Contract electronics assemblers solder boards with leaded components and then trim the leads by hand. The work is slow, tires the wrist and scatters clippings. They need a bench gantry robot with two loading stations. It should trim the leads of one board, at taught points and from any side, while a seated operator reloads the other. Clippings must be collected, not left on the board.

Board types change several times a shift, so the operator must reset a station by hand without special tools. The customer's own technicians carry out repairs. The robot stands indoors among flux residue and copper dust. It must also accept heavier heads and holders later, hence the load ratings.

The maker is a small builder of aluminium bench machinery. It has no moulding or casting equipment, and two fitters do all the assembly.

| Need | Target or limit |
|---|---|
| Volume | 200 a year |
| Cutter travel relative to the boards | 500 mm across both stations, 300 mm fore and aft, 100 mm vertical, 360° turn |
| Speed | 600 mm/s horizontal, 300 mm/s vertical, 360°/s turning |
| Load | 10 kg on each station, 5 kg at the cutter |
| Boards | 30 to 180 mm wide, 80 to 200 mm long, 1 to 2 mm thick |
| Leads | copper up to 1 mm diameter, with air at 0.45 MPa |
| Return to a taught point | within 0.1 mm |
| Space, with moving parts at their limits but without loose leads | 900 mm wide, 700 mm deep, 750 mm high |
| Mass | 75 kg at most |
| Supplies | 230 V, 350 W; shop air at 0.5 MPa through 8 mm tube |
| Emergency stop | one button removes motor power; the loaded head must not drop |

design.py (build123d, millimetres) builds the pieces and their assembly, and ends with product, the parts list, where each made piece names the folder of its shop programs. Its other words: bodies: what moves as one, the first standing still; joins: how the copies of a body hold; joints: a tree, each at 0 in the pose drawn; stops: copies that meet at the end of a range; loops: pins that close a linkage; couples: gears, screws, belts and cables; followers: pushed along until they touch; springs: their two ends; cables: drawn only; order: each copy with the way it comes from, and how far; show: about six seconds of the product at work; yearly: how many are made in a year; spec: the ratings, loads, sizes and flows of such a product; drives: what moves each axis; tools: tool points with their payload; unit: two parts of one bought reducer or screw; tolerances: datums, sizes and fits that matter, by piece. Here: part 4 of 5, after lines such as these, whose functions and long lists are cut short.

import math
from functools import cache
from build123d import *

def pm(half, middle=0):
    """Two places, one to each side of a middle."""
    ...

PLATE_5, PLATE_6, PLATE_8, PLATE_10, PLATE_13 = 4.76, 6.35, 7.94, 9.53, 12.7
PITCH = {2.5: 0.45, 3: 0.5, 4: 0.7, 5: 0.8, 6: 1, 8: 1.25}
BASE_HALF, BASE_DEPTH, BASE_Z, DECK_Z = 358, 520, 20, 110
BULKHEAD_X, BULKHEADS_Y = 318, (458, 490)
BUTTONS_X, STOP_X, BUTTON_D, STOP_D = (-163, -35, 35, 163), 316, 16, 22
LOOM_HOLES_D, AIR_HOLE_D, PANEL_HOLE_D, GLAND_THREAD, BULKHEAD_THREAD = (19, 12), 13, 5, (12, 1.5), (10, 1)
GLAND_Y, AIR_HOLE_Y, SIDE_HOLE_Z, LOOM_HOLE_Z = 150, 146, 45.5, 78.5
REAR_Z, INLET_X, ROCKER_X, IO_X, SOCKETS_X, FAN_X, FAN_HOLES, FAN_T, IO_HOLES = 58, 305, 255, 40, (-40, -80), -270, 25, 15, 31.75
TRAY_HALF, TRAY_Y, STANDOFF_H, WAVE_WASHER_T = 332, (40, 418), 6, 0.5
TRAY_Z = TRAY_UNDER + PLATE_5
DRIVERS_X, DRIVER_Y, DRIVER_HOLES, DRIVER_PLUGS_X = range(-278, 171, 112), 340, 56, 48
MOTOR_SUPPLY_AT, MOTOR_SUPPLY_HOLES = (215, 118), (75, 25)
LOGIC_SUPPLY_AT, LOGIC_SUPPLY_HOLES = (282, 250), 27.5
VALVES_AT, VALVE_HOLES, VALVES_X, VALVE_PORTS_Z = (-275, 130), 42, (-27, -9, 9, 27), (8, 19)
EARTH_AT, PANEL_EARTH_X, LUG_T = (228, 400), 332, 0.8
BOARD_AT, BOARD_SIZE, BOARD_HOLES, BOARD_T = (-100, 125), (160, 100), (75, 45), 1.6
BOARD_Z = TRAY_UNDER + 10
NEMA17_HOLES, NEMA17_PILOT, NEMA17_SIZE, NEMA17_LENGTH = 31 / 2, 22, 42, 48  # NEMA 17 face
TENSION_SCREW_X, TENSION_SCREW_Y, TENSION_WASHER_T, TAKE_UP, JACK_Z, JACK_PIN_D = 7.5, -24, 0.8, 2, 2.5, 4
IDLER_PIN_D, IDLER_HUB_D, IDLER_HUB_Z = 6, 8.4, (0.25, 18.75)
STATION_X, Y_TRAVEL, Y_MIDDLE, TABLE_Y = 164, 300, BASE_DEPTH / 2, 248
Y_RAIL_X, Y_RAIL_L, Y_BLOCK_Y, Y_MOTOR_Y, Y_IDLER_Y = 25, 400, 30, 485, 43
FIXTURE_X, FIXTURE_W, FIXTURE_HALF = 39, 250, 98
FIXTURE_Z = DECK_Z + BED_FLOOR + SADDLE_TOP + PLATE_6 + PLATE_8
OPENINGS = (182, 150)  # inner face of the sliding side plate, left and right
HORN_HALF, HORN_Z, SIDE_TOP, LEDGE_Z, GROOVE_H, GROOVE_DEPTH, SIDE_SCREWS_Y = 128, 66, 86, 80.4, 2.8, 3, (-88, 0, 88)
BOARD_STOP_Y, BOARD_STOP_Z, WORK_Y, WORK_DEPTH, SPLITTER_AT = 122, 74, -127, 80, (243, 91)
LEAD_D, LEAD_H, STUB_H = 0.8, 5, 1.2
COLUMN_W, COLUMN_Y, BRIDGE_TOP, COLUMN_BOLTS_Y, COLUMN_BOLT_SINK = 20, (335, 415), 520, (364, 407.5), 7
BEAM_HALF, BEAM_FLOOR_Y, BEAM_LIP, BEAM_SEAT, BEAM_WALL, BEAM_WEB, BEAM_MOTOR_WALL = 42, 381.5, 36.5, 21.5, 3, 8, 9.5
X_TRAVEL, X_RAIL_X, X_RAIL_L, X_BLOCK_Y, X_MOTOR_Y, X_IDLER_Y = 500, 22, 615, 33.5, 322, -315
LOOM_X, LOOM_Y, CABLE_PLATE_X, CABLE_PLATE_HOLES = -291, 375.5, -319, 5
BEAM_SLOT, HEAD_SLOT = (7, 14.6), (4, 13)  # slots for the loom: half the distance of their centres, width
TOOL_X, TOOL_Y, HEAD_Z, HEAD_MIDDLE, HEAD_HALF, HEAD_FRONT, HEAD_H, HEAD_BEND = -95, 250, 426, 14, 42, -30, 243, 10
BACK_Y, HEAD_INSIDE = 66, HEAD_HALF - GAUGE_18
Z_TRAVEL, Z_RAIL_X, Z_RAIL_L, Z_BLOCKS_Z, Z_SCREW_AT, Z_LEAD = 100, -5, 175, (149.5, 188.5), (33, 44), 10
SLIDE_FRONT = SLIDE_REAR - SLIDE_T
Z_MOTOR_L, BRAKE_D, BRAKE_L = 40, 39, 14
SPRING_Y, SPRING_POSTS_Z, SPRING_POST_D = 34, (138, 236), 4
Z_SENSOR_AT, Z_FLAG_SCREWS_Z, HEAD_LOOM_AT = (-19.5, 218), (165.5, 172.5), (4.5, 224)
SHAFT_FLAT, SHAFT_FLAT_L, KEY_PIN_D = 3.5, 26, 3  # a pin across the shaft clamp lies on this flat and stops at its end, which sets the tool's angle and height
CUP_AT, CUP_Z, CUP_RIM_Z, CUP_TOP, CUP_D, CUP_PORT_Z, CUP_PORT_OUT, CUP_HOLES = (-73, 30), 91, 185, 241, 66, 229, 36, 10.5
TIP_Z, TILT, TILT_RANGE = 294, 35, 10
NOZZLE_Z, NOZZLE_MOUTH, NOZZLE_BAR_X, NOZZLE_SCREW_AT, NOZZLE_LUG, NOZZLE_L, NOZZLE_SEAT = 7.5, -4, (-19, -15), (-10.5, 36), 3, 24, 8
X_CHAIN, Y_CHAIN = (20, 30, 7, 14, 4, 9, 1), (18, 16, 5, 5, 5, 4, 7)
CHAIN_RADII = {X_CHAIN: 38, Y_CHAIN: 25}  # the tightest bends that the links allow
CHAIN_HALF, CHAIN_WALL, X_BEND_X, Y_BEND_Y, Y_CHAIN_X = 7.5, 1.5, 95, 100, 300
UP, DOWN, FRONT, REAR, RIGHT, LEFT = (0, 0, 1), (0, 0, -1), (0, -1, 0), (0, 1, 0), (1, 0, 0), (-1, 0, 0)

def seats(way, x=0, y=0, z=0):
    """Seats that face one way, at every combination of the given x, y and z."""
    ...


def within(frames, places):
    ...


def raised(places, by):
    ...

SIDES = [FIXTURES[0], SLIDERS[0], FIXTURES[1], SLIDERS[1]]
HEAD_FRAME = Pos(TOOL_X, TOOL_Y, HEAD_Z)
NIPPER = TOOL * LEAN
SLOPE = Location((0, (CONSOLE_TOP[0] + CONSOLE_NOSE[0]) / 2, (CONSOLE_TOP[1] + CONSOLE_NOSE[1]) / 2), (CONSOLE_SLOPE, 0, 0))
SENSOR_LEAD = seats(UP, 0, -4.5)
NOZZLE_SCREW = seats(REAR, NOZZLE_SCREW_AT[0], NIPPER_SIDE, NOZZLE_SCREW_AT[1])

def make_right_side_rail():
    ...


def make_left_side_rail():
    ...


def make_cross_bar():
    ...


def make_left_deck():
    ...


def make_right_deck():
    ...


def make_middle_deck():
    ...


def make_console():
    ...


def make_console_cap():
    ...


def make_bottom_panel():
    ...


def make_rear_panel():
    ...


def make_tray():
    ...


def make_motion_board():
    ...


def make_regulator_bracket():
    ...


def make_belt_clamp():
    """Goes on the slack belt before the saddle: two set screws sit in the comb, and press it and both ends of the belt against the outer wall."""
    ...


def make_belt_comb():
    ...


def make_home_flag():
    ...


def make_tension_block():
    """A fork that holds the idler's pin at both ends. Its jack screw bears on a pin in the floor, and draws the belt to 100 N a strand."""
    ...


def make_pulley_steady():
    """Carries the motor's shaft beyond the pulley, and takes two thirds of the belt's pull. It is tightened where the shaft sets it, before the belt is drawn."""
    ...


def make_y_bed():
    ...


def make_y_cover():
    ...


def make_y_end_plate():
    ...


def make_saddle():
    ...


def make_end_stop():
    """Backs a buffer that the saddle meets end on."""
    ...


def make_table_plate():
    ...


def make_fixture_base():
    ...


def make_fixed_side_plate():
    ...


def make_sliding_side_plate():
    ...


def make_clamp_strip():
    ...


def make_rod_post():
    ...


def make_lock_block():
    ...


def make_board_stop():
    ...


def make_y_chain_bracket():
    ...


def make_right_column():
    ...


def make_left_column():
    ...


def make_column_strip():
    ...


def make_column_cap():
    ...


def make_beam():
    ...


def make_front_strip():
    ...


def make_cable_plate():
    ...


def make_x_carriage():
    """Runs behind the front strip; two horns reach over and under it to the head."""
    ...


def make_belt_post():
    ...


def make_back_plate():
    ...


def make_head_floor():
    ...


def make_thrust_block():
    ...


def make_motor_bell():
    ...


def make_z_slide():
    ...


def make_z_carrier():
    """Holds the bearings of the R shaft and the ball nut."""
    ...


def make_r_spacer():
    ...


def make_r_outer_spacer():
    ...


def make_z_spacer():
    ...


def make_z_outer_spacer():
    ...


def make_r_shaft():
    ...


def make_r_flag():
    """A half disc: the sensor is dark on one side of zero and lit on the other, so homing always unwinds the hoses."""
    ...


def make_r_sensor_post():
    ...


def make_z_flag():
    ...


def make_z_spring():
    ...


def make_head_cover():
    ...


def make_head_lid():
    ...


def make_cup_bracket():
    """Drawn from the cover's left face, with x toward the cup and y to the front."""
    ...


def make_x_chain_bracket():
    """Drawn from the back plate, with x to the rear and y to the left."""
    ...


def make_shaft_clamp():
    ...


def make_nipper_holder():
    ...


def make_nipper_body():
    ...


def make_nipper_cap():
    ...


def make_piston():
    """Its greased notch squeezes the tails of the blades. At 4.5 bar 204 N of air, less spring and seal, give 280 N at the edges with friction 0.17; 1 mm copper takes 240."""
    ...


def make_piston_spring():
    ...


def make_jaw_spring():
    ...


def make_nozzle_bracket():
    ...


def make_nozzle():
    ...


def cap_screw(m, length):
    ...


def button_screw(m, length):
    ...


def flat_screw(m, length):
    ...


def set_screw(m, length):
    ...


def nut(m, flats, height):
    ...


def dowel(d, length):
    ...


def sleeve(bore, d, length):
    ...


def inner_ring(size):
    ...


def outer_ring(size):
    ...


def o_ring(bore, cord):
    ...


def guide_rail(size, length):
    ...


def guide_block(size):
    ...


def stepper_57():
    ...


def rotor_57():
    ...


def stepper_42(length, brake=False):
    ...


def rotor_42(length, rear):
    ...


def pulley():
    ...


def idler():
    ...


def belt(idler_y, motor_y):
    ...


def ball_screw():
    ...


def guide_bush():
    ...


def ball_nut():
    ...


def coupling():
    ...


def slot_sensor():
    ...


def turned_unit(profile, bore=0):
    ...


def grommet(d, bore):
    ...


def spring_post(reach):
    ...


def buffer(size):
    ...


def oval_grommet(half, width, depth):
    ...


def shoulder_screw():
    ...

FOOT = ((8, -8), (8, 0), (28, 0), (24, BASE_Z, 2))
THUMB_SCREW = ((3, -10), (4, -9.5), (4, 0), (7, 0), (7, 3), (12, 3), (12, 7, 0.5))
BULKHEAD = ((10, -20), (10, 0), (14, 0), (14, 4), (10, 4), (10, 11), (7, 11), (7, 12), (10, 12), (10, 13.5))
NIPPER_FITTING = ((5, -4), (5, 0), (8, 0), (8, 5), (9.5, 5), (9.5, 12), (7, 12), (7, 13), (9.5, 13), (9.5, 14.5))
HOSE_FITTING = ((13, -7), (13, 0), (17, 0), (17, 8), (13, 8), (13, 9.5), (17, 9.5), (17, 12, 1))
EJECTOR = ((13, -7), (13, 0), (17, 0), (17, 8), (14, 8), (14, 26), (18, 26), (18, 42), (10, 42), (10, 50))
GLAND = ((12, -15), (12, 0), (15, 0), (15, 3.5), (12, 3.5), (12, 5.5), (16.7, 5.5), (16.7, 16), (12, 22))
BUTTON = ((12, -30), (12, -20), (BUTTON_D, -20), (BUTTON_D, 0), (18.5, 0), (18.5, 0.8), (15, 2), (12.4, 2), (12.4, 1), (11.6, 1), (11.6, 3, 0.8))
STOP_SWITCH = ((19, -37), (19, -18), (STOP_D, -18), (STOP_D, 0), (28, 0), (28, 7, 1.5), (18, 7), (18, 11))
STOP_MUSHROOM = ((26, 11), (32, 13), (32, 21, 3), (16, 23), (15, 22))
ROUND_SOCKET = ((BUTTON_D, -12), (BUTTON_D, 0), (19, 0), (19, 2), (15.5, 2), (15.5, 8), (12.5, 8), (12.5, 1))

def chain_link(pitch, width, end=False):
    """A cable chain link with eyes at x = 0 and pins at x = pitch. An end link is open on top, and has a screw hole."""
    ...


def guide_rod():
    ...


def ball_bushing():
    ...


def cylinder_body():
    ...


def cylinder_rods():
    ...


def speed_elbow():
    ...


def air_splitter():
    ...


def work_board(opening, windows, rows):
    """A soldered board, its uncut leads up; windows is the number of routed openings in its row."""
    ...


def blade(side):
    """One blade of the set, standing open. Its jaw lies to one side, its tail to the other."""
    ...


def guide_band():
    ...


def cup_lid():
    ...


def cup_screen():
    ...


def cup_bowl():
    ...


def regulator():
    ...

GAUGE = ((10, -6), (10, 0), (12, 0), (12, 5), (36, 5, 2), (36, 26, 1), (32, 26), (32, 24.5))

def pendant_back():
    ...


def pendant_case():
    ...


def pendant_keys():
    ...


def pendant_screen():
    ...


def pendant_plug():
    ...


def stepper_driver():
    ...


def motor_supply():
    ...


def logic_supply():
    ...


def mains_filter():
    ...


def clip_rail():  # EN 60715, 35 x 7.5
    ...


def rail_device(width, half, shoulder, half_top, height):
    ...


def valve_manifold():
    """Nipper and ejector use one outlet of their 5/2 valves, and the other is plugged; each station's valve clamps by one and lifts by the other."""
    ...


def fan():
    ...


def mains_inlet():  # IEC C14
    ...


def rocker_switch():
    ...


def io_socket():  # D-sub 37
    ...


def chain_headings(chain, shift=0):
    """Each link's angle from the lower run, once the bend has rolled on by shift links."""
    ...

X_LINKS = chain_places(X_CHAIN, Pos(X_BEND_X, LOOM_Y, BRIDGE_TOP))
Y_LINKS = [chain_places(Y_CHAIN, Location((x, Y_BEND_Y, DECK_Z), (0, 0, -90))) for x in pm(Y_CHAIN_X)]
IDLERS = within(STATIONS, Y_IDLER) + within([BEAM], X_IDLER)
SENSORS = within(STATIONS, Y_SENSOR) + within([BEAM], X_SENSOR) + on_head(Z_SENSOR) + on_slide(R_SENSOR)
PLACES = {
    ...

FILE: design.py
    "Nozzle screw": within([NIPPER], raised(NOZZLE_SCREW, NOZZLE_LUG)),
    "Nozzle": within([NIPPER], seats(LEFT, NOZZLE_MOUTH, 0, NOZZLE_Z)),
}


# Words of the product

PLATE, PROFILE, SATIN, BLACK, ORANGE = "aluminium 6061-T6", "aluminium 6063-T6", "aluminium", "black plastic", "#e87828 plastic"
BELT_MOTOR = "stepper motor NEMA 23, 57 x 76, shaft 8 x 40 with two flats, 1.8 degrees, 2 N m, 4 A"
Z_MOTOR = "stepper motor NEMA 17, 42 x 40, shaft cut to 12, 1.8 degrees, 0.45 N m, 2.5 A, 1.5 mH, with power-off brake 0.32 N m, 24 V 5 W"
R_MOTOR = "stepper motor NEMA 17, 42 x 48, double shaft cut to 12 and 10, 1.8 degrees, 0.59 N m, 2 A"
BALL_SCREW = "ball screw 12 x 10 lead with flanged nut, ends machined"
IDLER_UNIT = "toothed idler pulley HTD 3M, 20 teeth, on two 686 ball bearings, bore 6"
CYLINDER = "twin-rod air cylinder, two bores 10, stroke 5"
BLADES = "air nipper blade set, 55 degree face, hardened and ground, 60 HRC"
X_CHAIN_UNIT, Y_CHAIN_UNIT = "cable chain 12 x 24, R 38", "cable chain 12 x 10, R 25"
STOP_UNIT = "emergency stop button 22 mm, two NC contacts, 24 V 3 A"
PENDANT_UNIT = "teach pendant 24 V 2 W with 3.2 inch screen and serial lead"


def made(folder, material, finish):
    return {"folder": folder, "material": material, "finish": finish}


def unit(name, finish, grams, **more):
    return {"bought": name, "finish": finish, "grams": grams, **more}


def point(place, x=0, y=0, z=0):
    return [round(v, 3) for v in (place * Pos(x, y, z)).position]


def heading(place, way=UP):
    return [round(v, 6) for v in (place * Pos(*way)).position - place.position]


def thread(seat, d, length, pitch, outside):
    return {"male": outside, "d": d, "pitch": pitch or PITCH[d], "from": point(seat), "to": point(seat, z=-length)}


def male(d, length, pitch=None):
    return [thread(Location(), d, length, pitch, True)]


def female(places, d, length, pitch=None):
    return [thread(seat, d, length, pitch, False) for seat in places]


NEMA17_THREADS = female(seats(UP, pm(NEMA17_HOLES), pm(NEMA17_HOLES)), 3, 5)
CUP_THREADS = (female(seats(UP, pm(CUP_HOLES), 0, CUP_TOP), 4, 9) + female(seats(DOWN, 0, 0, CUP_RIM_Z), CUP_D, 18, 3)
               + female(seats(FRONT, 0, -CUP_PORT_OUT, CUP_PORT_Z) + seats(REAR, 0, CUP_PORT_OUT, CUP_PORT_Z), 13, 8, 1.337))
RUBBER_BUFFER = unit("polyurethane buffer 10 x 12, 90 Shore A, with M4 stud", "black rubber", 2, threads=male(4, 6))


def every(*pieces):
    return [f"{piece}-{k + 1}" for piece in pieces for k in range(len(PLACES[piece]))]


def share(k, among, *pieces):
    """The copies that belong to the k-th of several like groups."""
    return [name for piece in pieces for names in [every(piece)] for name in names[k * len(names) // among:(k + 1) * len(names) // among]]


def place_of(copy):
    piece, _, number = copy.rpartition("-")
    return PLACES[piece][int(number) - 1]


def joint(name, kind, on, moves, place, way=UP, at=(0, 0, 0), **more):
    return {"name": name, "type": kind, "on": on, "moves": moves, "at": point(place, *at), "axis": heading(place, way), **more}


# Cable chains: sizes, places and copies of the links, the body that tows it, the way in which the bend rolls
BELT_AXES = ("Y1", "Y2", "X")
CHAINS = {
    "Y1": (Y_CHAIN, Y_LINKS[0], ["Y chain end-1", *share(0, 2, "Y chain link"), "Y chain end-2"], "table 1", -1),
    "Y2": (Y_CHAIN, Y_LINKS[1], ["Y chain end-3", *share(1, 2, "Y chain link"), "Y chain end-4"], "table 2", -1),
    "X": (X_CHAIN, X_LINKS, ["X chain end-1", *every("X chain link"), "X chain end-2"], "carriage", 1),
}


def rolling(axis):
    """The numbers of a chain's links that pass through its bend."""
    chain, links = CHAINS[axis][:2]
    return range(chain[3], len(links) - chain[6])


def link_body(axis, k):
    return f"{axis} chain link {k}" if k in rolling(axis) else "base" if k < rolling(axis)[0] else CHAINS[axis][3]


def link_bend(axis, k, shift=0):
    headings = chain_headings(CHAINS[axis][0], shift)
    return headings[k] - headings[k - 1]

def chain_hinges(axis):
    chain, links = CHAINS[axis][:2]
    most = 2 * math.degrees(math.asin(chain[0] / 2 / CHAIN_RADII[chain]))
    return [joint(f"{axis} chain {k}", "hinge", link_body(axis, k - 1), link_body(axis, k), links[k], FRONT, limp=True,
                  range=[-link_bend(axis, k), most - link_bend(axis, k)]) for k in rolling(axis)]


def travel(seconds, **moves):
    steps = []
    for n in range(1, max(abs(end - start) for start, end in moves.values()) + 1):
        move = {}
        for axis, (start, end) in moves.items():
            if n <= abs(end - start):
                chain, way, sign = CHAINS[axis][0], CHAINS[axis][4], 1 if end > start else -1
                count = start + sign * n
                move[axis] = 2 * chain[0] * count
                for k in rolling(axis):
                    bends = link_bend(axis, k, way * count), link_bend(axis, k, way * (count - sign))
                    if min(bends) < 179 / chain[2]:
                        move[f"{axis} chain {k}"] = bends[0] - link_bend(axis, k)
        steps.append({"move": move, "seconds": seconds, "steady": True})
    return steps


CUT_Z = round(FIXTURE_Z + LEDGE_Z + BOARD_T + STUB_H - TIP_Z, 1)
NIP_STROKE = 5.3


def trim(turn):
    return [{"move": {"Z": CUT_Z, "R": turn}, "seconds": 0.5}, {"move": {"nipper": NIP_STROKE}, "seconds": 0.15}, {"move": {"nipper": 0, "Z": 0}, "seconds": 0.35}]


# Cables and hoses

def via(body, *points):
    return [(body, Vector(*p), None) for p in points]


def hanging(*legs):
    """A free length, which runs through its points in one sweep."""
    stops = [stop for leg in legs for stop in leg]
    return [stops[0], *((body, here, (after[1] - here).normalized() + (here - before[1]).normalized()) for before, (body, here, _), after in zip(stops, stops[1:], stops[2:])), stops[-1]]


def through_chain(axis, across, up):
    chain, links = CHAINS[axis][:2]
    numbers = sorted({0, *range(rolling(axis)[0] - 1, rolling(axis)[-1] + 2), len(links) - 1})
    return [(link_body(axis, k), Vector(point(links[k], chain[0] / 2, across, up)), Vector(heading(links[k], RIGHT))) for k in numbers]


def cable(d, finish, *legs, bend=3.5):
    """A cable along straight legs, with corners rounded to bend diameters."""
    stops, through = [stop for leg in legs for stop in leg], []
    for k, (body, here, way) in enumerate(stops):
        before, after = here - stops[max(k - 1, 0)][1], stops[min(k + 1, len(stops) - 1)][1] - here
        if way is not None or k in (0, len(stops) - 1):
            marks = [(here, way if way is not None else before + after)]
        else:
            room = min(before.length * (0.9 if k == 1 else 0.49), after.length * (0.9 if k == len(stops) - 2 else 0.49))
            reach = min(max(bend * d * math.tan(math.radians(before.get_angle(after)) / 2), d), room)
            marks = [(here - before.normalized() * reach, before), (here + after.normalized() * reach, after)]
        through += [[body, [round(v, 2) for v in p], [round(v, 4) for v in w.normalized()]] for p, w in marks]
    return {"d": d, "finish": finish, "through": through}


AXES = ("R", "Z", "X", "Y1", "Y2")  # in the order of their drivers
BOARD_PLUGS = {**{f"{axis} drive": (x, 40) for axis, x in zip(AXES, (-58, -40, -22, 20, 38))},
               **{f"{axis} home": (x, 21) for axis, x in zip(AXES, (-64, -51, -38, -25, -12))},
               **{f"button {k + 1}": (x, -36) for k, x in enumerate((-62, -48, -34, -22))},
               "stop": (14, -36), "relay": (32, -36), "pendant": (52, -36), "io": (58, 40), "power": (66, 20), "fan": (68, -22), "valves": (-64, -14), "brake": (-10, -36)}
LEAD, TUBE, WIRE_Z, TERMINAL_Z, OVER_DRIVERS_Z = "black rubber", "#eeeae0 plastic", 56, 44, 72
DRIVER_PLUGS = {"signal": (-35, 14), "power": (5, 20), "motor": (32, 18)}  # place along the driver, and how far the lead stands out into the aisle


def from_board(plug):
    x, y = (a + b for a, b in zip(BOARD_AT, BOARD_PLUGS[plug]))
    return via("base", (x, y, BOARD_Z + BOARD_T), (x, y, WIRE_Z))


def driver_plug(axis, plug, end_y):
    """Out of a driver's side, and along the aisle beside it."""
    x, (y, out) = DRIVERS_X[AXES.index(axis)] + DRIVER_PLUGS_X, DRIVER_PLUGS[plug]
    return via("base", (x, DRIVER_Y + y, TERMINAL_Z), (x + out, DRIVER_Y + y, TERMINAL_Z), (x + out, end_y, TERMINAL_Z))


def from_driver(axis):
    return driver_plug(axis, "motor", DRIVER_Y + 76)


def from_valve(k, port=1):
    x, z = VALVES_AT[0] + VALVES_X[k], TRAY_Z + VALVE_PORTS_Z[port]
    return via("base", (x, VALVES_AT[1] + 35, z), (x, 240, z))


def to_head(lane, layer):
    """From the base up the left column, through the beam and along the X chain."""
    y, off, column = LOOM_Y + 0.5 + 4 * lane, 2.1 * layer, -BASE_HALF - 9
    top = BRIDGE_TOP + CHAIN_HALF + off
    return via("base", (-300, y + 1, LOOM_HOLE_Z - off), (column - off, y + 1, LOOM_HOLE_Z - off), (column - off, y + 1, 502 + off), (LOOM_X - 13, y, 502 + off),
               (LOOM_X + 5, y, top)) + through_chain("X", 4 * lane + 0.5, off)


def into_head(lane, z, aside=0):
    x = TOOL_X + HEAD_LOOM_AT[0] + aside
    return via("carriage", (-128, LOOM_Y + 4 * lane, 618), (-128, 362, z), (x, 350, z))


def service_loop(z, x):
    """From the slot in the back plate, past the Z motor, to a hanging loop that follows the slide."""
    return via("carriage", *(point(HEAD_FRAME, *p) for p in ((HEAD_LOOM_AT[0], 58, z), (8, 14, z + 14), (x, 10, z + 14), (x, 10, 105), (x, -16, 105))))


def sensor_lead(k, depth):
    return via("base", *(point(SENSORS[k] * SENSOR_LEAD[0], z=z) for z in (-depth, 1.5)))


def deck_loop(k):
    """Slack that lets a deck be lifted 150 before its sensor is unplugged."""
    side = 2 * k - 1
    return via("base", (-118 + 28 * k, 46, 76), (side * 225, 46, 76), (side * 225, 190, 76), (side * STATION_X, 190, 76))


def clamp_air(k, line):
    """One of the two lines of a station: valve, deck fitting, chain, splitter, and on to both cylinders."""
    side, table, y = 2 * k - 1, f"table {k + 1}", BULKHEADS_Y[line]
    x, splitter, z = side * BULKHEAD_X, PLACES["Air splitter"][k], (22, 35)[line]
    fixed, sliding = (PLACES["Speed elbow"][4 * k + 2 * n + line] for n in (0, 1))
    port, low, rear = point(fixed, -12, 0, 8), FIXTURE_Z - 6 + 4.5 * line, TABLE_Y + FIXTURE_HALF + 22
    loop, lane, level = point(sliding, -12, 0, 8), 10 * k - 335, 48 + 6 * line
    return [
        cable(4, TUBE, from_valve(2 + k, line), via("base", (lane, 262 + 8 * k, level), (lane, 424, level)), via("base", (215, 438, level), (280, y - 6, 62 + 14 * line)) if k else [],
              via("base", (x, y, 66 + 10 * k * line), (x, y, DECK_Z - 20))),
        cable(4, TUBE, via("base", (x, y, DECK_Z + 13.5), (x, y, 150), (side * Y_CHAIN_X, y - 30, 150), (side * Y_CHAIN_X, 385, 117.5)), through_chain(BELT_AXES[k], 4.4 * line - 2.2, 0),
              via(table, (side * Y_CHAIN_X, 310, 176), point(splitter, side * 21, 0, z), point(splitter, side * 5.5, 0, z))),
        cable(4, TUBE, via(table, point(splitter, 0, 12, z), point(splitter, 0, rear - TABLE_Y - SPLITTER_AT[1], z), (side * 230, rear - 16, low), (side * 24, rear - 16, low),
                           (side * 6, port[1] + 25, port[2] - 12), (side * 6, port[1], port[2]), port)),
        cable(4, TUBE, via(table, point(splitter, 0, 4 * line - 2, 42), point(splitter, side * 8, 0, 66 + 8 * line), (side * (325 + 6 * line), loop[1] + 10 * k, 228 + 10 * line)),
              via(f"slider {k + 1}", point(sliding, -36, 0, 8), loop), bend=6),
    ]


def spring(copy, start, end, sizes):
    return {"copy": copy, "from": [start, point(place_of(copy))], "to": [end, point(place_of(copy), z=sizes["fitted_length"])]}


# Order of assembly

def put(copies, way=UP, travel=60):
    """A step; way is a direction, or a place along whose z the copies come."""
    return {"put": [copies] if isinstance(copies, str) else copies, "from": list(way) if isinstance(way, tuple) else heading(way), "travel": travel}


def fit(copies, travel=30):
    """Steps for screws and the like, which come along their own axes."""
    ways = {}
    for copy in copies:
        ways.setdefault(tuple(v + 0.0 for v in heading(place_of(copy))), []).append(copy)
    return [put(names, way, travel) for way, names in ways.items()]


def group(name, first, *steps):
    return {"group": name, "steps": [{"put": [first] if isinstance(first, str) else first}, *steps]}


def bearing(name, number):
    return [f"{name} bearing inner-{number}", f"{name} bearing outer-{number}"]


def belt_drive_steps(k):
    """Motor, sensor, belt, idler and steady of one axis."""
    n, axis, frame = k + 1, BELT_AXES[k], IDLERS[k]
    up, down, across, along = (tuple(heading(frame, way)) for way in (UP, DOWN, LEFT, REAR))
    mine = lambda *pieces: share(k, 3, *pieces)
    return [
        group(f"{axis} motor", mine("Belt motor", "Belt motor rotor"), put(f"Pulley-{n}", up), *fit(mine("Pulley set screw"))),
        put(f"@{axis} motor", down, 120), *fit(mine("Belt motor screw"), 90),
        put([f"Home sensor-{n}", f"Jack pin-{n}"], up), *fit(share(k, 5, "Sensor screw"), 50),
        group(f"{axis} idler", f"Tension block-{n}", put(mine("Idler", "Idler hub"), along), put(f"Idler pin-{n}", up), *fit(mine("Jack screw"))), put(f"@{axis} idler", up),
        {"put": [every("Y belt", "X belt")[k]], "in_place": "wound"},
        group(f"{axis} clamp", f"Belt clamp-{n}", put(f"Belt comb-{n}", down), *fit(mine("Comb set screw")), put(f"Home flag-{n}", across), *fit(mine("Flag screw"))),
        put(f"@{axis} clamp", up),  # with the jack screw back, the belt's ends lift 40 out of the channel, and the comb is tightened on them there
        group(f"{axis} steady", f"Pulley steady-{n}", put(bearing("Steady", n), up)), put(f"@{axis} steady", up), *fit(mine("Steady screw"), 50),
        *fit(mine("Tension washer")), *fit(mine("Tension screw"), 50),
    ]


def chain_steps(axis):  # the links are sprung over each other's pins
    return [{"put": [link], "in_place": "opened"} for link in CHAINS[axis][2]]


def cylinder_steps(k):
    n = k + 1
    return [put([f"Clamp cylinder-{n}", f"Clamp cylinder rods-{n}"], tuple(heading(SIDES[k], LEFT)), 30), *fit(share(k, 4, "Cylinder screw")),
            *fit(share(k, 4, "Speed elbow"), 6), put(f"Clamp strip-{n}"), *fit(share(k, 4, "Strip screw"))]


def station_steps(k):
    n, outward = k + 1, (LEFT, RIGHT)[k]
    mine = lambda *pieces: share(k, 2, *pieces)
    return [
        group(f"deck {n}", every(*SIDE_DECKS)[k], *fit(mine("Bed dowel", "Deck fitting")), put(f"Y bed-{n}"), *fit(mine("Bed screw")), put(mine("Y rail")), *fit(mine("Y rail screw")),
              put(mine("Y block")[1::2], FRONT, 320), put(mine("Y block")[::2], FRONT, 260), *belt_drive_steps(k),
              *[step for stop, pad in zip(mine("End stop"), mine("Y buffer")) for step in (group(f"{stop} with buffer", stop, *fit([pad])), put(f"@{stop} with buffer"))], *fit(mine("End stop screw"))),
        put(f"@deck {n}", UP, 90), *fit(mine("Deck screw")),
        put(f"Saddle-{n}"), *fit(mine("Saddle screw", "Y clamp screw")),
        put(f"Y end plate-{2 * n - 1}", FRONT), put(f"Y end plate-{2 * n}", REAR), put(f"Y cover-{n}"), *fit(mine("End plate screw")),
        put(f"Table plate-{n}"), *fit(mine("Table screw")),
        group(f"slider {n}", f"Sliding side plate-{n}", *cylinder_steps(2 * k + 1), put(mine("Ball bushing"), outward), *fit(mine("Bushing screw")),
              put(f"Lock block-{n}", outward), *fit(mine("Lock block screw")), put(f"Board stop-{2 * n}"), *fit([f"Board stop screw-{2 * n}"])),
        group(f"fixture {n}", f"Fixed side plate-{n}", *cylinder_steps(2 * k), put([f"Board stop-{2 * n - 1}", f"Short board stop-{n}"], outward),
              *fit([f"Board stop screw-{2 * n - 1}", f"Short stop screw-{n}"]),
              put(f"Fixture base-{n}", DOWN), *fit(mine("Side plate screw")), put(mine("Guide rod"), outward), *fit(mine("Rod screw")), put(f"@slider {n}", outward, 150),
              put(mine("Rod post"), outward), *fit(mine("Post screw", "Post set screw", "Thumb screw", "Air splitter")),
              put(f"Y chain bracket-{n}", outward), *fit(mine("Y bracket screw"))),
        put(f"@fixture {n}"), *fit(mine("Fixture screw")),
        *chain_steps(BELT_AXES[k]), *fit(mine("Y chain screw"), 15),
    ]


GROMMETS, SIDE_DECKS = ("Loom grommet", "Motor lead grommet", "Air line grommet"), ("Left deck", "Right deck")
ALONG_NIPPER, UNDER_NIPPER = tuple(heading(NIPPER)), tuple(heading(NIPPER, DOWN))
BASE_STEPS = [
    {"put": ["Left side rail-1"]}, put(every("Cross bar")), put("Right side rail-1", RIGHT), *fit(every("Cross bar screw")),
    group("console", "Console-1", *fit(every("Push button"), 45), *fit(every("Button nut"), 30), put(every("Emergency stop switch", "Emergency stop button"), SLOPE), *fit(every("Stop switch nut"), 36)),
    put("@console", FRONT), *fit(every("Console screw")), put("Console cap-1", LEFT), put("Console cap-2", RIGHT), *fit(every("Console cap screw")),
    *fit(every("Deck dowel", "Pendant gland", *GROMMETS), 40),
    *fit(every("Frame earth stud")), put("Earth lug-3", REAR), *fit(["Earth nut-2", *every("Foot")]),
]
# The tray is plugged up from above, before the decks go on; for service a deck lifts off its dowels with its station.
ELECTRICS_STEPS = [
    group("tray", "Tray-1", put(every("Board standoff"), DOWN), put(every("Motion board", "Stepper driver", "Motor supply", "Logic supply", "Mains filter", "Clip rail", "Valve manifold") + ["Earth lug-1"]),
          *fit(every("Motor supply washer", "Logic supply washer")),
          *fit(every("Board screw", "Driver screw", "Motor supply screw", "Logic supply screw", "Tray part screw", "Manifold screw", "Earth screw")), put(every("Stop relay", "Terminal block"))),
    group("bottom", "Bottom panel-1", put(every("Tray standoff"), DOWN), put("@tray"), *fit(every("Tray screw"))),
    put("@bottom", DOWN, 100), *fit(every("Bottom panel screw")),
]
CLOSING_STEPS = [
    group("rear", "Rear panel-1", *fit(every("Mains inlet", "Mains switch", "Round socket"), 40), *fit(every("Socket nut")), put(every("Fan", "IO socket"), FRONT),
          *fit(every("Fan screw", "IO socket screw", "Earth stud")), put("Earth lug-2", FRONT), *fit(["Earth nut-1", *every("Fan nut")])),
    put("@rear", REAR), *fit(every("Rear panel screw")),
    put("Regulator bracket-1", LEFT), *fit(every("Regulator bracket screw")), put("Regulator-1", DOWN, 45), put("Regulator ring-1"), *fit(every("Pressure gauge")),
]
BRIDGE_STEPS = [
    group("beam", "Beam-1", put(every("X rail"), FRONT), *fit(every("X rail screw")), put(every("X block")[1::2], RIGHT, 520), put(every("X block")[::2], RIGHT, 450),
          *fit(every("X buffer", "Sensor lead grommet", "Beam grommet"), 50), *belt_drive_steps(2),
          put("Belt post-1", FRONT), group("carriage", "X carriage-1", put(every("Head dowel"), FRONT)),
          put("@carriage", FRONT), *fit(every("Carriage screw", "X clamp screw")), put("Cable plate-1"), *fit(every("Cable plate screw"))),
    put("Left column-1", LEFT), put("Right column-1", RIGHT), *fit(every("Column screw", "Column dowel"), 40), put("@beam", UP, 120), *fit(every("Beam screw")),
    put(every("Column cap")), put("Column strip-1", RIGHT, 20), put("Column strip-2", LEFT, 20), *fit(every("Column cap screw", "Column strip screw"), 12),
    put("Front strip-1", FRONT), *fit(every("Front strip screw")),
]
HEAD_STEPS = [
    group("Z slide", "Z carrier-1", put(bearing("R", 1)), put(every("R spacer", "R outer spacer")), put(bearing("R", 2)), put("R shaft-1", DOWN), put("Lock nut-2"), put("Coupling-2"),
          put("Motor bell-2"), put(every("R motor", "R motor rotor")), *fit(share(1, 2, "Head motor screw"), 60), put("R flag-1"), *fit(every("R flag set screw")),
          group("R sensor", "R sensor post-1", put("Home sensor-5", LEFT), *fit(share(4, 5, "Sensor screw"))), put("@R sensor", RIGHT), *fit(every("Sensor post screw")),
          put("Ball nut-1", UP, 100), *fit(every("Ball nut screw"))),
    group("Z runner", "Z slide-1", put(every("Z block"), REAR), *fit(every("Slide screw")), *fit(every("Lower spring post")), put("Z flag-1", LEFT), *fit(every("Z flag screw")),
          put("@Z slide", FRONT), *fit(every("Carrier screw"))),
    group("thrust block", "Thrust block-1", put(bearing("Z", 1)), put(every("Z spacer", "Z outer spacer")), put(bearing("Z", 2))),
    group("Z drive", "@thrust block", put("Ball screw-1", DOWN), put("Lock nut-1"), put("Coupling-1"), put("Motor bell-1"),
          put(every("Z motor", "Z motor rotor")), *fit(share(0, 2, "Head motor screw"), 60)),
    group("Z unit", "@Z runner", put("@Z drive", UP, 200)),  # the screw is turned into the nut and pushes its transfer sleeve out
    group("head", "Back plate-1", put("Z rail-1", FRONT), *fit(every("Z rail screw")), put("Home sensor-4", FRONT), *fit(share(3, 5, "Sensor screw") + ["Z buffer-2"]),
          *fit(every("Upper spring post", "Head grommet")), put("@Z unit", DOWN, 260), *fit(every("Thrust block screw") + ["Z buffer-1"], 20), put("Head floor-1", DOWN, 100), *fit(every("Floor screw")),
          put("Guide bush-1", DOWN, 100), *fit(every("Bush screw")),
          put("Z spring-1", LEFT), put("X chain bracket-1", REAR), *fit(every("X bracket screw"))),
    put("@head", FRONT, 120), *fit(every("Head screw"), 25),
    group("cover", "Head cover-1", put("Head lid-1")), put("@cover", FRONT, 120), *fit(every("Head cover screw")),
    put("Cup bracket-1", LEFT), *fit(every("Cup bracket screw")),
    group("cup lid", "Cup lid-1", put(every("Cup screen", "Cup seal"), DOWN), *fit(every("Hose fitting", "Ejector"))),
    put("@cup lid", LEFT, 100), *fit(every("Cup screw")), put("Offcut cup-1", DOWN),
    *chain_steps("X"), *fit(every("X chain screw"), 15),
]
TOOL_STEPS = [
    group("blades", every("Rear blade", "Front blade"), {"put": ["Jaw spring-1"], "from": heading(NIPPER, RIGHT), "travel": 15}),
    group("nozzle", "Nozzle bracket-1", put("Nozzle-1", tuple(heading(NIPPER, RIGHT)))),
    group("nipper", "Nipper body-1", put("@blades", UNDER_NIPPER), *fit(every("Pivot screw")), *fit(every("Pivot nut")), put("Piston spring-1", ALONG_NIPPER),
          group("piston", "Piston-1", put("Piston seal-1", ALONG_NIPPER), put("Piston band-1", UNDER_NIPPER), put("Piston band-2", ALONG_NIPPER)),
          put("@piston", ALONG_NIPPER), put("Cap seal-1", ALONG_NIPPER), put("Nipper cap-1", ALONG_NIPPER),
          *fit(every("Nipper cap screw", "Nipper fitting")), put("@nozzle", tuple(heading(NIPPER, LEFT))), *fit(every("Nozzle screw")),
          put("Nipper holder-1", REAR), *fit(every("Nipper screw")), put("Shaft clamp-1", LEFT), *fit(every("Tilt screw", "Key pin"))),
    put("@nipper", DOWN, 36), *fit(every("Pinch screw")),
    put(every("Pendant back", "Pendant case", "Pendant keys", "Pendant screen", "Pendant plug"), FRONT, 200), put(every("Left workpiece", "Right workpiece"), FRONT, 100),
]

if __name__ == "__main__":
    assembly = Compound(children=[
        *[place * make_left_side_rail() for place in PLACES["Left side rail"]],  # Left side rail
        *[place * make_right_side_rail() for place in PLACES["Right side rail"]],  # Right side rail
        *[place * make_cross_bar() for place in PLACES["Cross bar"]],  # Cross bar
        *[place * cap_screw(6, 16) for place in PLACES["Cross bar screw"]],  # Cross bar screw
        *[place * make_left_deck() for place in PLACES["Left deck"]],  # Left deck
        *[place * make_middle_deck() for place in PLACES["Middle deck"]],  # Middle deck
        *[place * make_right_deck() for place in PLACES["Right deck"]],  # Right deck
        *[place * cap_screw(5, 16) for place in PLACES["Deck screw"]],  # Deck screw
        *[place * dowel(5, 20) for place in PLACES["Deck dowel"]],  # Deck dowel
        *[place * make_console() for place in PLACES["Console"]],  # Console
        *[place * cap_screw(4, 25) for place in PLACES["Console screw"]],  # Console screw
        *[place * make_console_cap() for place in PLACES["Console cap"]],  # Console cap
        *[place * button_screw(3, 8) for place in PLACES["Console cap screw"]],  # Console cap screw
        *[place * turned_unit(BUTTON) for place in PLACES["Push button"]],  # Push button
        *[place * nut(BUTTON_D, 19, 3) for place in PLACES["Button nut"]],  # Button nut
        *[place * turned_unit(STOP_SWITCH) for place in PLACES["Emergency stop switch"]],  # Emergency stop switch
        *[place * turned_unit(STOP_MUSHROOM) for place in PLACES["Emergency stop button"]],  # Emergency stop button
        *[place * nut(STOP_D, 25, 4) for place in PLACES["Stop switch nut"]],  # Stop switch nut
        *[place * make_bottom_panel() for place in PLACES["Bottom panel"]],  # Bottom panel
        *[place * sleeve(4, 7.1, STANDOFF_H) for place in PLACES["Tray standoff"]],  # Tray standoff
        *[place * button_screw(4, 8) for place in PLACES["Bottom panel screw"]],  # Bottom panel screw
        *[place * turned_unit(FOOT) for place in PLACES["Foot"]],  # Foot
        *[place * make_rear_panel() for place in PLACES["Rear panel"]],  # Rear panel
        *[place * button_screw(4, 8) for place in PLACES["Rear panel screw"]],  # Rear panel screw
        *[place * mains_inlet() for place in PLACES["Mains inlet"]],  # Mains inlet
        *[place * rocker_switch() for place in PLACES["Mains switch"]],  # Mains switch
        *[place * io_socket() for place in PLACES["IO socket"]],  # IO socket
        *[place * button_screw(3, 6) for place in PLACES["IO socket screw"]],  # IO socket screw
        *[place * turned_unit(ROUND_SOCKET) for place in PLACES["Round socket"]],  # Round socket
        *[place * nut(BUTTON_D, 19, 3) for place in PLACES["Socket nut"]],  # Socket nut
        *[place * fan() for place in PLACES["Fan"]],  # Fan
        *[place * button_screw(4, 25) for place in PLACES["Fan screw"]],  # Fan screw
        *[place * nut(4, 7, 5) for place in PLACES["Fan nut"]],  # Fan nut
        *[place * make_tray() for place in PLACES["Tray"]],  # Tray
        *[place * button_screw(4, 10) for place in PLACES["Tray screw"]],  # Tray screw
        *[place * sleeve(3, 4.2, 10) for place in PLACES["Board standoff"]],  # Board standoff
        *[place * make_motion_board() for place in PLACES["Motion board"]],  # Motion board
        *[place * button_screw(3, 6) for place in PLACES["Board screw"]],  # Board screw
        *[place * stepper_driver() for place in PLACES["Stepper driver"]],  # Stepper driver
        *[place * button_screw(4, 8) for place in PLACES["Driver screw"]],  # Driver screw
        *[place * motor_supply() for place in PLACES["Motor supply"]],  # Motor supply
        *[place * sleeve(4.3, 9, WAVE_WASHER_T) for place in PLACES["Motor supply washer"]],  # Motor supply washer
        *[place * button_screw(4, 8) for place in PLACES["Motor supply screw"]],  # Motor supply screw
        *[place * logic_supply() for place in PLACES["Logic supply"]],  # Logic supply
        *[place * sleeve(3.2, 7, WAVE_WASHER_T) for place in PLACES["Logic supply washer"]],  # Logic supply washer
        *[place * button_screw(3, 8) for place in PLACES["Logic supply screw"]],  # Logic supply screw
        *[place * mains_filter() for place in PLACES["Mains filter"]],  # Mains filter
        *[place * clip_rail() for place in PLACES["Clip rail"]],  # Clip rail
        *[place * rail_device(45, 29, 42, 22, 59) for place in PLACES["Stop relay"]],  # Stop relay
        *[place * rail_device(36, 24, 30, 9, 42) for place in PLACES["Terminal block"]],  # Terminal block
        *[place * button_screw(4, 6) for place in PLACES["Tray part screw"]],  # Tray part screw
        *[place * sleeve(4.3, 9, LUG_T) for place in PLACES["Earth lug"]],  # Earth lug
        *[place * button_screw(4, 6) for place in PLACES["Earth screw"]],  # Earth screw
        *[place * button_screw(4, 8) for place in PLACES["Earth stud"]],  # Earth stud
        *[place * cap_screw(4, 25) for place in PLACES["Frame earth stud"]],  # Frame earth stud
        *[place * nut(4, 7, 3.2) for place in PLACES["Earth nut"]],  # Earth nut
        *[place * valve_manifold() for place in PLACES["Valve manifold"]],  # Valve manifold
        *[place * button_screw(4, 8) for place in PLACES["Manifold screw"]],  # Manifold screw
        *[place * turned_unit(GLAND, 6) for place in PLACES["Pendant gland"]],  # Pendant gland
        *[place * grommet(LOOM_HOLES_D[0], 17) for place in PLACES["Loom grommet"]],  # Loom grommet
        *[place * grommet(LOOM_HOLES_D[1], 10.4) for place in PLACES["Motor lead grommet"]],  # Motor lead grommet
        *[place * grommet(AIR_HOLE_D, 9) for place in PLACES["Air line grommet"]],  # Air line grommet
        *[place * turned_unit(BULKHEAD, 4.1) for place in PLACES["Deck fitting"]],  # Deck fitting
        *[place * make_regulator_bracket() for place in PLACES["Regulator bracket"]],  # Regulator bracket
        *[place * button_screw(4, 10) for place in PLACES["Regulator bracket screw"]],  # Regulator bracket screw
        *[place * regulator() for place in PLACES["Regulator"]],  # Regulator
        *[place * sleeve(20, 27, 6) for place in PLACES["Regulator ring"]],  # Regulator ring
        *[place * turned_unit(GAUGE) for place in PLACES["Pressure gauge"]],  # Pressure gauge
        *[place * pendant_back() for place in PLACES["Pendant back"]],  # Pendant back
        *[place * pendant_case() for place in PLACES["Pendant case"]],  # Pendant case
        *[place * pendant_keys() for place in PLACES["Pendant keys"]],  # Pendant keys
        *[place * pendant_screen() for place in PLACES["Pendant screen"]],  # Pendant screen
        *[place * pendant_plug() for place in PLACES["Pendant plug"]],  # Pendant plug
        *[place * stepper_57() for place in PLACES["Belt motor"]],  # Belt motor
        *[place * rotor_57() for place in PLACES["Belt motor rotor"]],  # Belt motor rotor
        *[place * cap_screw(4, 12) for place in PLACES["Belt motor screw"]],  # Belt motor screw
        *[place * pulley() for place in PLACES["Pulley"]],  # Pulley
        *[place * set_screw(4, 5) for place in PLACES["Pulley set screw"]],  # Pulley set screw
        *[place * make_pulley_steady() for place in PLACES["Pulley steady"]],  # Pulley steady
        *[place * cap_screw(4, 16) for place in PLACES["Steady screw"]],  # Steady screw
        *[place * inner_ring(688) for place in PLACES["Steady bearing inner"]],  # Steady bearing inner
        *[place * outer_ring(688) for place in PLACES["Steady bearing outer"]],  # Steady bearing outer
        *[place * belt(Y_IDLER_Y, Y_MOTOR_Y) for place in PLACES["Y belt"]],  # Y belt
        *[place * belt(X_IDLER_Y, X_MOTOR_Y) for place in PLACES["X belt"]],  # X belt
        *[place * make_tension_block() for place in PLACES["Tension block"]],  # Tension block
        *[place * sleeve(4.3, 9, TENSION_WASHER_T) for place in PLACES["Tension washer"]],  # Tension washer
        *[place * cap_screw(4, 16) for place in PLACES["Tension screw"]],  # Tension screw
        *[place * dowel(JACK_PIN_D, 16) for place in PLACES["Jack pin"]],  # Jack pin
        *[place * set_screw(4, 10) for place in PLACES["Jack screw"]],  # Jack screw
        *[place * dowel(IDLER_PIN_D, 26) for place in PLACES["Idler pin"]],  # Idler pin
        *[place * idler() for place in PLACES["Idler"]],  # Idler
        *[place * sleeve(IDLER_PIN_D, IDLER_HUB_D, IDLER_HUB_Z[1] - IDLER_HUB_Z[0]) for place in PLACES["Idler hub"]],  # Idler hub
        *[place * make_belt_clamp() for place in PLACES["Belt clamp"]],  # Belt clamp
        *[place * make_belt_comb() for place in PLACES["Belt comb"]],  # Belt comb
        *[place * set_screw(4, 8) for place in PLACES["Comb set screw"]],  # Comb set screw
        *[place * make_home_flag() for place in PLACES["Home flag"]],  # Home flag
        *[place * button_screw(3, 6) for place in PLACES["Flag screw"]],  # Flag screw
        *[place * slot_sensor() for place in PLACES["Home sensor"]],  # Home sensor
        *[place * cap_screw(3, 10) for place in PLACES["Sensor screw"]],  # Sensor screw
        *[place * make_y_bed() for place in PLACES["Y bed"]],  # Y bed
        *[place * cap_screw(3, 10) for place in PLACES["Bed screw"]],  # Bed screw
        *[place * dowel(4, 16) for place in PLACES["Bed dowel"]],  # Bed dowel
        *[place * guide_rail(12, Y_RAIL_L) for place in PLACES["Y rail"]],  # Y rail
        *[place * cap_screw(3, 8) for place in PLACES["Y rail screw"]],  # Y rail screw
        *[place * guide_block(12) for place in PLACES["Y block"]],  # Y block
        *[place * buffer(12) for place in PLACES["Y buffer"]],  # Y buffer
        *[place * make_end_stop() for place in PLACES["End stop"]],  # End stop
        *[place * cap_screw(4, 16) for place in PLACES["End stop screw"]],  # End stop screw
        *[place * make_saddle() for place in PLACES["Saddle"]],  # Saddle
        *[place * button_screw(3, 6) for place in PLACES["Saddle screw"]],  # Saddle screw
        *[place * flat_screw(3, 8) for place in PLACES["Y clamp screw"]],  # Y clamp screw
        *[place * make_y_cover() for place in PLACES["Y cover"]],  # Y cover
        *[place * make_y_end_plate() for place in PLACES["Y end plate"]],  # Y end plate
        *[place * button_screw(3, 8) for place in PLACES["End plate screw"]],  # End plate screw
        *[place * make_table_plate() for place in PLACES["Table plate"]],  # Table plate
        *[place * flat_screw(4, 16) for place in PLACES["Table screw"]],  # Table screw
        *[place * make_fixture_base() for place in PLACES["Fixture base"]],  # Fixture base
        *[place * flat_screw(5, 14) for place in PLACES["Fixture screw"]],  # Fixture screw
        *[place * make_fixed_side_plate() for place in PLACES["Fixed side plate"]],  # Fixed side plate
        *[place * flat_screw(3, 16) for place in PLACES["Side plate screw"]],  # Side plate screw
        *[place * guide_rod() for place in PLACES["Guide rod"]],  # Guide rod
        *[place * button_screw(5, 16) for place in PLACES["Rod screw"]],  # Rod screw
        *[place * make_rod_post() for place in PLACES["Rod post"]],  # Rod post
        *[place * flat_screw(3, 16) for place in PLACES["Post screw"]],  # Post screw
        *[place * set_screw(4, 5) for place in PLACES["Post set screw"]],  # Post set screw
        *[place * make_sliding_side_plate() for place in PLACES["Sliding side plate"]],  # Sliding side plate
        *[place * ball_bushing() for place in PLACES["Ball bushing"]],  # Ball bushing
        *[place * button_screw(4, 12) for place in PLACES["Bushing screw"]],  # Bushing screw
        *[place * make_lock_block() for place in PLACES["Lock block"]],  # Lock block
        *[place * cap_screw(4, 20) for place in PLACES["Lock block screw"]],  # Lock block screw
        *[place * turned_unit(THUMB_SCREW) for place in PLACES["Thumb screw"]],  # Thumb screw
        *[place * make_board_stop() for place in PLACES["Board stop"]],  # Board stop
        *[place * button_screw(3, 12) for place in PLACES["Board stop screw"]],  # Board stop screw
        *[place * make_board_stop() for place in PLACES["Short board stop"]],  # Short board stop
        *[place * button_screw(3, 12) for place in PLACES["Short stop screw"]],  # Short stop screw
        *[place * cylinder_body() for place in PLACES["Clamp cylinder"]],  # Clamp cylinder
        *[place * cylinder_rods() for place in PLACES["Clamp cylinder rods"]],  # Clamp cylinder rods
        *[place * cap_screw(3, 20) for place in PLACES["Cylinder screw"]],  # Cylinder screw
        *[place * speed_elbow() for place in PLACES["Speed elbow"]],  # Speed elbow
        *[place * make_clamp_strip() for place in PLACES["Clamp strip"]],  # Clamp strip
        *[place * flat_screw(3, 8) for place in PLACES["Strip screw"]],  # Strip screw
        *[place * air_splitter() for place in PLACES["Air splitter"]],  # Air splitter
        *[place * work_board(OPENINGS[0], 3, (6, 20, 42, 74)) for place in PLACES["Left workpiece"]],  # Left workpiece
        *[place * work_board(OPENINGS[1], 9, (6, 20, 58, 74)) for place in PLACES["Right workpiece"]],  # Right workpiece
        *[place * make_y_chain_bracket() for place in PLACES["Y chain bracket"]],  # Y chain bracket
        *[place * button_screw(3, 8) for place in PLACES["Y bracket screw"]],  # Y bracket screw
        *[place * chain_link(*Y_CHAIN[:2]) for place in PLACES["Y chain link"]],  # Y chain link
        *[place * chain_link(*Y_CHAIN[:2], True) for place in PLACES["Y chain end"]],  # Y chain end
        *[place * button_screw(3, 6) for place in PLACES["Y chain screw"]],  # Y chain screw
        *[place * make_left_column() for place in PLACES["Left column"]],  # Left column
        *[place * make_right_column() for place in PLACES["Right column"]],  # Right column
        *[place * cap_screw(6, 25) for place in PLACES["Column screw"]],  # Column screw
        *[place * dowel(5, 30) for place in PLACES["Column dowel"]],  # Column dowel
        *[place * make_column_strip() for place in PLACES["Column strip"]],  # Column strip
        *[place * button_screw(3, 6) for place in PLACES["Column strip screw"]],  # Column strip screw
        *[place * make_column_cap() for place in PLACES["Column cap"]],  # Column cap
        *[place * button_screw(3, 6) for place in PLACES["Column cap screw"]],  # Column cap screw
        *[place * make_beam() for place in PLACES["Beam"]],  # Beam
        *[place * cap_screw(5, 25) for place in PLACES["Beam screw"]],  # Beam screw
        *[place * sleeve(5.4, 7, BEAM_MOTOR_WALL) for place in PLACES["Sensor lead grommet"]],  # Sensor lead grommet
        *[place * oval_grommet(*BEAM_SLOT, BEAM_WALL) for place in PLACES["Beam grommet"]],  # Beam grommet
        *[place * guide_rail(15, X_RAIL_L) for place in PLACES["X rail"]],  # X rail
        *[place * cap_screw(3, 12) for place in PLACES["X rail screw"]],  # X rail screw
        *[place * guide_block(15) for place in PLACES["X block"]],  # X block
        *[place * buffer(15) for place in PLACES["X buffer"]],  # X buffer
        *[place * make_x_carriage() for place in PLACES["X carriage"]],  # X carriage
        *[place * cap_screw(3, 8) for place in PLACES["Carriage screw"]],  # Carriage screw
        *[place * make_belt_post() for place in PLACES["Belt post"]],  # Belt post
        *[place * cap_screw(3, 25) for place in PLACES["X clamp screw"]],  # X clamp screw
        *[place * make_front_strip() for place in PLACES["Front strip"]],  # Front strip
        *[place * button_screw(3, 8) for place in PLACES["Front strip screw"]],  # Front strip screw
        *[place * make_cable_plate() for place in PLACES["Cable plate"]],  # Cable plate
        *[place * button_screw(3, 6) for place in PLACES["Cable plate screw"]],  # Cable plate screw
        *[place * chain_link(*X_CHAIN[:2]) for place in PLACES["X chain link"]],  # X chain link
        *[place * chain_link(*X_CHAIN[:2], True) for place in PLACES["X chain end"]],  # X chain end
        *[place * button_screw(3, 6) for place in PLACES["X chain screw"]],  # X chain screw
        *[place * make_x_chain_bracket() for place in PLACES["X chain bracket"]],  # X chain bracket
        *[place * button_screw(4, 10) for place in PLACES["X bracket screw"]],  # X bracket screw
        *[place * make_back_plate() for place in PLACES["Back plate"]],  # Back plate
        *[place * oval_grommet(*HEAD_SLOT, PLATE_10) for place in PLACES["Head grommet"]],  # Head grommet
        *[place * dowel(4, 16) for place in PLACES["Head dowel"]],  # Head dowel
        *[place * cap_screw(4, 20) for place in PLACES["Head screw"]],  # Head screw
        *[place * guide_rail(12, Z_RAIL_L) for place in PLACES["Z rail"]],  # Z rail
        *[place * cap_screw(3, 10) for place in PLACES["Z rail screw"]],  # Z rail screw
        *[place * guide_block(12) for place in PLACES["Z block"]],  # Z block
        *[place * buffer(12) for place in PLACES["Z buffer"]],  # Z buffer
        *[place * make_head_floor() for place in PLACES["Head floor"]],  # Head floor
        *[place * guide_bush() for place in PLACES["Guide bush"]],  # Guide bush
        *[place * button_screw(3, 8) for place in PLACES["Bush screw"]],  # Bush screw
        *[place * cap_screw(3, 12) for place in PLACES["Floor screw"]],  # Floor screw
        *[place * make_thrust_block() for place in PLACES["Thrust block"]],  # Thrust block
        *[place * cap_screw(4, 12) for place in PLACES["Thrust block screw"]],  # Thrust block screw
        *[place * ball_screw() for place in PLACES["Ball screw"]],  # Ball screw
        *[place * ball_nut() for place in PLACES["Ball nut"]],  # Ball nut
        *[place * cap_screw(4, 12) for place in PLACES["Ball nut screw"]],  # Ball nut screw
        *[place * inner_ring(608) for place in PLACES["Z bearing inner"]],  # Z bearing inner
        *[place * outer_ring(608) for place in PLACES["Z bearing outer"]],  # Z bearing outer
        *[place * make_z_spacer() for place in PLACES["Z spacer"]],  # Z spacer
        *[place * make_z_outer_spacer() for place in PLACES["Z outer spacer"]],  # Z outer spacer
        *[place * nut(8, 13, 4) for place in PLACES["Lock nut"]],  # Lock nut
        *[place * coupling() for place in PLACES["Coupling"]],  # Coupling
        *[place * make_motor_bell() for place in PLACES["Motor bell"]],  # Motor bell
        *[place * stepper_42(Z_MOTOR_L, True) for place in PLACES["Z motor"]],  # Z motor
        *[place * rotor_42(Z_MOTOR_L, 10) for place in PLACES["Z motor rotor"]],  # Z motor rotor
        *[place * stepper_42(NEMA17_LENGTH) for place in PLACES["R motor"]],  # R motor
        *[place * rotor_42(NEMA17_LENGTH, 10) for place in PLACES["R motor rotor"]],  # R motor rotor
        *[place * cap_screw(3, 45) for place in PLACES["Head motor screw"]],  # Head motor screw
        *[place * make_z_slide() for place in PLACES["Z slide"]],  # Z slide
        *[place * cap_screw(3, 8) for place in PLACES["Slide screw"]],  # Slide screw
        *[place * make_z_carrier() for place in PLACES["Z carrier"]],  # Z carrier
        *[place * cap_screw(4, 16) for place in PLACES["Carrier screw"]],  # Carrier screw
        *[place * make_z_flag() for place in PLACES["Z flag"]],  # Z flag
        *[place * button_screw(3, 6) for place in PLACES["Z flag screw"]],  # Z flag screw
        *[place * spring_post(SLIDE_FRONT - SPRING_Y) for place in PLACES["Lower spring post"]],  # Lower spring post
        *[place * spring_post(BACK_Y - SPRING_Y) for place in PLACES["Upper spring post"]],  # Upper spring post
        *[place * make_z_spring() for place in PLACES["Z spring"]],  # Z spring
        *[place * make_r_shaft() for place in PLACES["R shaft"]],  # R shaft
        *[place * inner_ring(608) for place in PLACES["R bearing inner"]],  # R bearing inner
        *[place * outer_ring(608) for place in PLACES["R bearing outer"]],  # R bearing outer
        *[place * make_r_spacer() for place in PLACES["R spacer"]],  # R spacer
        *[place * make_r_outer_spacer() for place in PLACES["R outer spacer"]],  # R outer spacer
        *[place * make_r_flag() for place in PLACES["R flag"]],  # R flag
        *[place * set_screw(4, 5) for place in PLACES["R flag set screw"]],  # R flag set screw
        *[place * make_r_sensor_post() for place in PLACES["R sensor post"]],  # R sensor post
        *[place * cap_screw(3, 20) for place in PLACES["Sensor post screw"]],  # Sensor post screw

        *[place * make_head_cover() for place in PLACES["Head cover"]],  # Head cover
        *[place * make_head_lid() for place in PLACES["Head lid"]],  # Head lid
        *[place * button_screw(3, 6) for place in PLACES["Head cover screw"]],  # Head cover screw
        *[place * make_cup_bracket() for place in PLACES["Cup bracket"]],  # Cup bracket
        *[place * button_screw(3, 10) for place in PLACES["Cup bracket screw"]],  # Cup bracket screw
        *[place * cup_lid() for place in PLACES["Cup lid"]],  # Cup lid
        *[place * cap_screw(4, 10) for place in PLACES["Cup screw"]],  # Cup screw
        *[place * cup_screen() for place in PLACES["Cup screen"]],  # Cup screen
        *[place * o_ring(61, 2) for place in PLACES["Cup seal"]],  # Cup seal
        *[place * cup_bowl() for place in PLACES["Offcut cup"]],  # Offcut cup
        *[place * turned_unit(HOSE_FITTING, 10.1) for place in PLACES["Hose fitting"]],  # Hose fitting
        *[place * turned_unit(EJECTOR, 4.1) for place in PLACES["Ejector"]],  # Ejector
        *[place * make_shaft_clamp() for place in PLACES["Shaft clamp"]],  # Shaft clamp
        *[place * cap_screw(4, 14) for place in PLACES["Pinch screw"]],  # Pinch screw
        *[place * dowel(KEY_PIN_D, 16) for place in PLACES["Key pin"]],  # Key pin
        *[place * make_nipper_holder() for place in PLACES["Nipper holder"]],  # Nipper holder
        *[place * cap_screw(4, 12) for place in PLACES["Tilt screw"]],  # Tilt screw
        *[place * make_nipper_body() for place in PLACES["Nipper body"]],  # Nipper body
        *[place * cap_screw(2.5, 10) for place in PLACES["Nipper screw"]],  # Nipper screw
        *[place * make_piston() for place in PLACES["Piston"]],  # Piston
        *[place * o_ring(21, 1.5) for place in PLACES["Piston seal"]],  # Piston seal
        *[place * guide_band() for place in PLACES["Piston band"]],  # Piston band
        *[place * make_piston_spring() for place in PLACES["Piston spring"]],  # Piston spring
        *[place * make_nipper_cap() for place in PLACES["Nipper cap"]],  # Nipper cap
        *[place * o_ring(24, 1) for place in PLACES["Cap seal"]],  # Cap seal
        *[place * cap_screw(2.5, 16) for place in PLACES["Nipper cap screw"]],  # Nipper cap screw
        *[place * turned_unit(NIPPER_FITTING, 2.5) for place in PLACES["Nipper fitting"]],  # Nipper fitting
        *[place * blade(1) for place in PLACES["Rear blade"]],  # Rear blade
        *[place * blade(-1) for place in PLACES["Front blade"]],  # Front blade
        *[place * make_jaw_spring() for place in PLACES["Jaw spring"]],  # Jaw spring
        *[place * shoulder_screw() for place in PLACES["Pivot screw"]],  # Pivot screw
        *[place * nut(3, 5.5, 4) for place in PLACES["Pivot nut"]],  # Pivot nut
        *[place * make_nozzle_bracket() for place in PLACES["Nozzle bracket"]],  # Nozzle bracket
        *[place * cap_screw(3, 8) for place in PLACES["Nozzle screw"]],  # Nozzle screw
        *[place * make_nozzle() for place in PLACES["Nozzle"]],  # Nozzle
    ])

product = {
    "name": "Dual-station lead cutting gantry robot",
    "yearly": 200,
    "pieces": {
        # Base
        "Left side rail": made("left_side_rail", PROFILE, SATIN),
        "Right side rail": made("right_side_rail", PROFILE, SATIN),
        "Cross bar": made("cross_bar", PLATE, SATIN),
        "Cross bar screw": {"bought": "ISO4762 M6x16"},
        "Left deck": made("left_deck", PLATE, SATIN),
        "Middle deck": made("middle_deck", PLATE, SATIN),
        "Right deck": made("right_deck", PLATE, SATIN),
        "Deck screw": {"bought": "ISO4762 M5x16"},
        "Deck dowel": {"bought": "ISO2338 5x20"},
        "Console": made("console", PROFILE, SATIN),
        "Console screw": {"bought": "ISO4762 M4x25"},
        "Console cap": made("console_cap", "aluminium 5052-H32", SATIN),
        "Console cap screw": {"bought": "ISO7380 M3x8"},
        "Push button": unit("metal push button 16 mm, two contacts, 24 V 2 A", "chrome", 16, threads=male(BUTTON_D, 20, 1)),
        "Button nut": unit("panel nut M16x1", "chrome", 3, threads=female(seats(DOWN), BUTTON_D, 3, 1)),
        "Emergency stop switch": unit(STOP_UNIT, "#e0a020 plastic", 30, threads=male(STOP_D, 18, 1)),
        "Emergency stop button": unit(STOP_UNIT, "#d83848 plastic", 8),
        "Stop switch nut": unit("panel nut M22x1", BLACK, 2, threads=female(seats(DOWN), STOP_D, 4, 1)),
        "Bottom panel": made("bottom_panel", "steel DC01", "light grey paint"),
        "Tray standoff": {"bought": "STANDOFF M4x6"},
        "Bottom panel screw": {"bought": "ISO7380 M4x8"},
        "Foot": unit("rubber foot 28 x 20 with M8 stud", "black rubber", 22, threads=male(8, 8)),
        "Rear panel": made("rear_panel", "steel DC01", "light grey paint"),
        "Rear panel screw": {"bought": "ISO7380 M4x8"},
        "Mains inlet": unit("snap-in mains inlet IEC C14 250 V with fuse T4 A", BLACK, 20, material="PA6"),
        "Mains switch": {"bought": "SWITCH rocker"},
        "IO socket": unit("D-sub 37 socket with M3 inserts", "zinc steel", 20, threads=female(seats(UP, pm(IO_HOLES)), 3, 5)),
        "IO socket screw": {"bought": "ISO7380 M3x6"},
        "Round socket": unit("round socket GX16 for a start pedal", "chrome", 12, threads=male(BUTTON_D, 12, 1)),
        "Socket nut": unit("panel nut M16x1", "chrome", 3, threads=female(seats(DOWN), BUTTON_D, 3, 1)),
        "Fan": unit("fan 60 x 15, 24 V 2 W", BLACK, 45),
        "Fan screw": {"bought": "ISO7380 M4x25"},
        "Fan nut": {"bought": "ISO10511 M4"},
        "Tray": made("tray", "aluminium 5052-H32", SATIN),
        "Tray screw": {"bought": "ISO7380 M4x10"},
        "Board standoff": {"bought": "STANDOFF M3x10"},
        "Motion board": made("motion_board", "FR4", "green plastic"),
        "Board screw": {"bought": "ISO7380 M3x6"},
        "Stepper driver": unit("microstep driver DM556, 20 to 50 V, 4 A rms, 5.6 A peak", BLACK, 280),
        "Driver screw": {"bought": "ISO7380 M4x8"},
        "Motor supply": unit("power supply LRS-350-36, 230 V to 36 V 9.7 A", "aluminium", 760, threads=female(seats(DOWN, pm(MOTOR_SUPPLY_HOLES[0]), pm(MOTOR_SUPPLY_HOLES[1])), 4, 4)),
        "Motor supply washer": {"bought": "DIN137 M4"},
        "Motor supply screw": {"bought": "ISO7380 M4x8"},
        "Logic supply": unit("power supply LRS-50-24, 230 V to 24 V 2.2 A", "aluminium", 230, threads=female(seats(DOWN, 0, pm(LOGIC_SUPPLY_HOLES)), 3, 4)),
        "Logic supply washer": {"bought": "DIN137 M3"},
        "Logic supply screw": {"bought": "ISO7380 M3x8"},
        "Mains filter": unit("mains EMI suppressor 250 V 6 A", "zinc steel", 90),
        "Clip rail": unit("top-hat DIN strip 35 x 7.5 x 160", "zinc steel", 56),
        "Stop relay": unit("miniature contactor relay, coil 24 V 3 W, three poles 400 V 9 A AC-3, NC mirror contact, clip-on", "grey plastic", 200, material="PA6"),
        "Terminal block": unit("clip-on terminal block, 7 ways, 24 A", "grey plastic", 60, material="PA6"),
        "Tray part screw": {"bought": "ISO7380 M4x6"},
        "Earth lug": unit("earth ring terminal M4", "brass", 0.35),
        "Earth screw": {"bought": "ISO7380 M4x6"},
        "Earth stud": {"bought": "ISO7380 M4x8"},
        "Frame earth stud": {"bought": "ISO4762 M4x25"},
